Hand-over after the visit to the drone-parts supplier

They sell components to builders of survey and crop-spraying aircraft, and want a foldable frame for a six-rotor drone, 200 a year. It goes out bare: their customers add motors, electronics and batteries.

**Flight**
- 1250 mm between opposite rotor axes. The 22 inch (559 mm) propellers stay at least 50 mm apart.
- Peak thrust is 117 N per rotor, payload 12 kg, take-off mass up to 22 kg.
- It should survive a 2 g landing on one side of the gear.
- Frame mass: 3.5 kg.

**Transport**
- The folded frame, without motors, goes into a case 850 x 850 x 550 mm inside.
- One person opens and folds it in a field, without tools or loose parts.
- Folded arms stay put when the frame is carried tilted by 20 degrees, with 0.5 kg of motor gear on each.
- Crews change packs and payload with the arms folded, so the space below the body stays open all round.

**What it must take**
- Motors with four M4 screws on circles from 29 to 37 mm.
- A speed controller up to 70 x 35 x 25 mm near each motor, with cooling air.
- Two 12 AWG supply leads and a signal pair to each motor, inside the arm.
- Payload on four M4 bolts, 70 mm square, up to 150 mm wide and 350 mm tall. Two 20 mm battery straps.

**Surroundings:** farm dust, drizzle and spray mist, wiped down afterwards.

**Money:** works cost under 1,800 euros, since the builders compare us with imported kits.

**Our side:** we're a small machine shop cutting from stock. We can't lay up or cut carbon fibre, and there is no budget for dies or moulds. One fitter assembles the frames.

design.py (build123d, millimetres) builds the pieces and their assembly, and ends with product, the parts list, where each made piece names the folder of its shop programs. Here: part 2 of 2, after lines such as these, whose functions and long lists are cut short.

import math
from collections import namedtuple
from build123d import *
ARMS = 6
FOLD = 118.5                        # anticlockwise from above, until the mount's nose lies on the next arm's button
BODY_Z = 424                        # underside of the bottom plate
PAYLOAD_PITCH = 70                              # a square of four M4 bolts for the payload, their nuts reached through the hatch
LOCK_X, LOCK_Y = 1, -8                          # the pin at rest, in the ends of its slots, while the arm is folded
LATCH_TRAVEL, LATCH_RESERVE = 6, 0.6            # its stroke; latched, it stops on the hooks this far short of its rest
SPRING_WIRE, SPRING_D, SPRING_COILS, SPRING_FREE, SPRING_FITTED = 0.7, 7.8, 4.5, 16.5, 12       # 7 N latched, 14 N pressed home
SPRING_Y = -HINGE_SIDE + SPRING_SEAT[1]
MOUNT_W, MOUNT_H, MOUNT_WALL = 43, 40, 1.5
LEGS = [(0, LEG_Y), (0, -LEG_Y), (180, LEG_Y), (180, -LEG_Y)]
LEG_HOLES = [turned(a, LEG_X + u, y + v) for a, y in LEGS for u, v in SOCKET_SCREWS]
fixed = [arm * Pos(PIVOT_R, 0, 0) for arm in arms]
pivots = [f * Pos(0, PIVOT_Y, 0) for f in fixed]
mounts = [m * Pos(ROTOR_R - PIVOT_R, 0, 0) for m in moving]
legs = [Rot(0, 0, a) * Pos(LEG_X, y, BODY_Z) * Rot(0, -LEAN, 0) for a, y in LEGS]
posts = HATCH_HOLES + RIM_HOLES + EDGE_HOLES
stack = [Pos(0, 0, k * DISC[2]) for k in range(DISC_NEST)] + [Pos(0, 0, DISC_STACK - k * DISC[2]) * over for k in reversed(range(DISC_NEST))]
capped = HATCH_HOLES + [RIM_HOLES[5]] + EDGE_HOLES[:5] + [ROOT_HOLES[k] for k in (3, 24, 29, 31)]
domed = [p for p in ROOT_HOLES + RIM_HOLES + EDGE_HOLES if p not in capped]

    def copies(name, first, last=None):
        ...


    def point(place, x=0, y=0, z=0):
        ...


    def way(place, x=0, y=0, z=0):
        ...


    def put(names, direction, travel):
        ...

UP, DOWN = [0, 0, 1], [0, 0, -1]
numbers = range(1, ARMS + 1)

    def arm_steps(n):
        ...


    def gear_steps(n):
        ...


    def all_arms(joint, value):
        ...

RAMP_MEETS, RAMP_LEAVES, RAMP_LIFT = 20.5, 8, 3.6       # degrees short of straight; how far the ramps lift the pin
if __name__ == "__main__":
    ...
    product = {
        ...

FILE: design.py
        # The button need only be pressed to unlatch a straight arm: on closing, the hooks' ramps lift the pin
        "joints": [
            *[{"name": f"latch {n}", "type": "slide", "on": "frame", "moves": f"button {n}", "at": point(f, LOCK_X, LOCK_Y), "axis": way(f, y=1),
               "range": [0, LATCH_TRAVEL]} for n, f in zip(numbers, fixed)],
            *[{"name": f"fold {n}", "type": "hinge", "on": "frame", "moves": f"outer arm {n}", "at": point(p), "axis": UP, "range": [-FOLD, 0],
               "after": {f"latch {n}": LATCH_TRAVEL}, "holds_by": [f"Disc spring-{len(stack) * n}", f"Moving hinge half-{n}"]} for n, p in zip(numbers, pivots)],
        ],
        # Pushed hard, a folded arm presses the next button home, 2 degrees further
        "stops": [
            *[{"joint": f"fold {n}", "at": -FOLD, "between": [f"Moving hinge half-{n}", f"Fixed hinge half-{n}"]} for n in numbers],
            *[{"joint": f"fold {n}", "at": 0, "between": [f"Motor mount-{n}", f"Latch button-{n % ARMS + 1}"]} for n in numbers],
            *[{"joint": f"latch {n}", "at": at, "between": [f"Lock pin-{n}", f"Fixed hinge half-{n}"]} for n in numbers for at in (0, LATCH_TRAVEL)],
        ],
        "springs": [{"copy": f"Latch spring-{n}", "from": ["frame", point(f, LOCK_X, SPRING_Y)], "to": [f"button {n}", point(f, LOCK_X, SPRING_Y - SPRING_FITTED)]}
                    for n, f in zip(numbers, fixed)],
        "order": [
            {"put": ["Bottom plate-1"]},
            put(copies("Standoff", 1, len(posts)), UP, 20), put(copies("Bottom screw", 1, len(posts)), DOWN, 15),
            put(copies("Leg socket", 1, len(LEGS)), DOWN, 20), put(copies("Socket screw", 1, len(LEG_HOLES)), UP, 15),
            *[step for n in numbers for step in (
                {"group": f"arm {n}", "steps": arm_steps(n)}, put(f"@arm {n}", UP, 60),
                put(copies("Bottom screw", len(posts) + 6 * n - 5, len(posts) + 6 * n), DOWN, 15))],
            put(["Front wall-1", *copies("Side wall", 1, ARMS - 1)], UP, 50),
            put("Top plate-1", UP, 20), put("Hatch-1", UP, 20),
            put(copies("Top screw", 1, len(capped)) + copies("Domed screw", 1, len(domed)), UP, 15),
            *[step for n in (1, 2) for step in (
                {"group": f"gear {n}", "steps": gear_steps(n)}, put(f"@gear {n}", way(legs[2 * n - 1], z=-1), 45),
                put(copies("Pinch screw", 3 * ARMS + 2 * n - 1, 3 * ARMS + 2 * n), way(legs[2 * n - 1], y=-1), 15))],
        ],
        "show": [
            {"move": all_arms("fold", RAMP_MEETS - FOLD), "seconds": 1.8},
            {"move": all_arms("fold", RAMP_LEAVES - FOLD) | all_arms("latch", RAMP_LIFT), "seconds": 0.5},
            {"move": all_arms("fold", -FOLD), "seconds": 0.3},
            {"move": all_arms("latch", LATCH_RESERVE), "seconds": 0.4},
            {"move": all_arms("latch", LATCH_TRAVEL), "seconds": 0.9},
            {"move": all_arms("fold", 0), "seconds": 2},
            {"move": all_arms("latch", 0), "seconds": 0.3},
        ],
        "tools": [{"on": "Bottom plate-1", "at": [0, 0, BODY_Z], "payload_kg": 12}],
        "carries": [{"on": ["Bottom plate-1"], "newtons": 118}],
        "spec": {
            "grams": 3500,
            "mates": [["Bottom plate-1", f"holes {PAYLOAD_PITCH}"]],
            "loads": [{"on": "Motor mount-1", "newtons": 117, "way": UP, "at": point(mounts[0], z=MOUNT_H / 2)}],
        },
    }
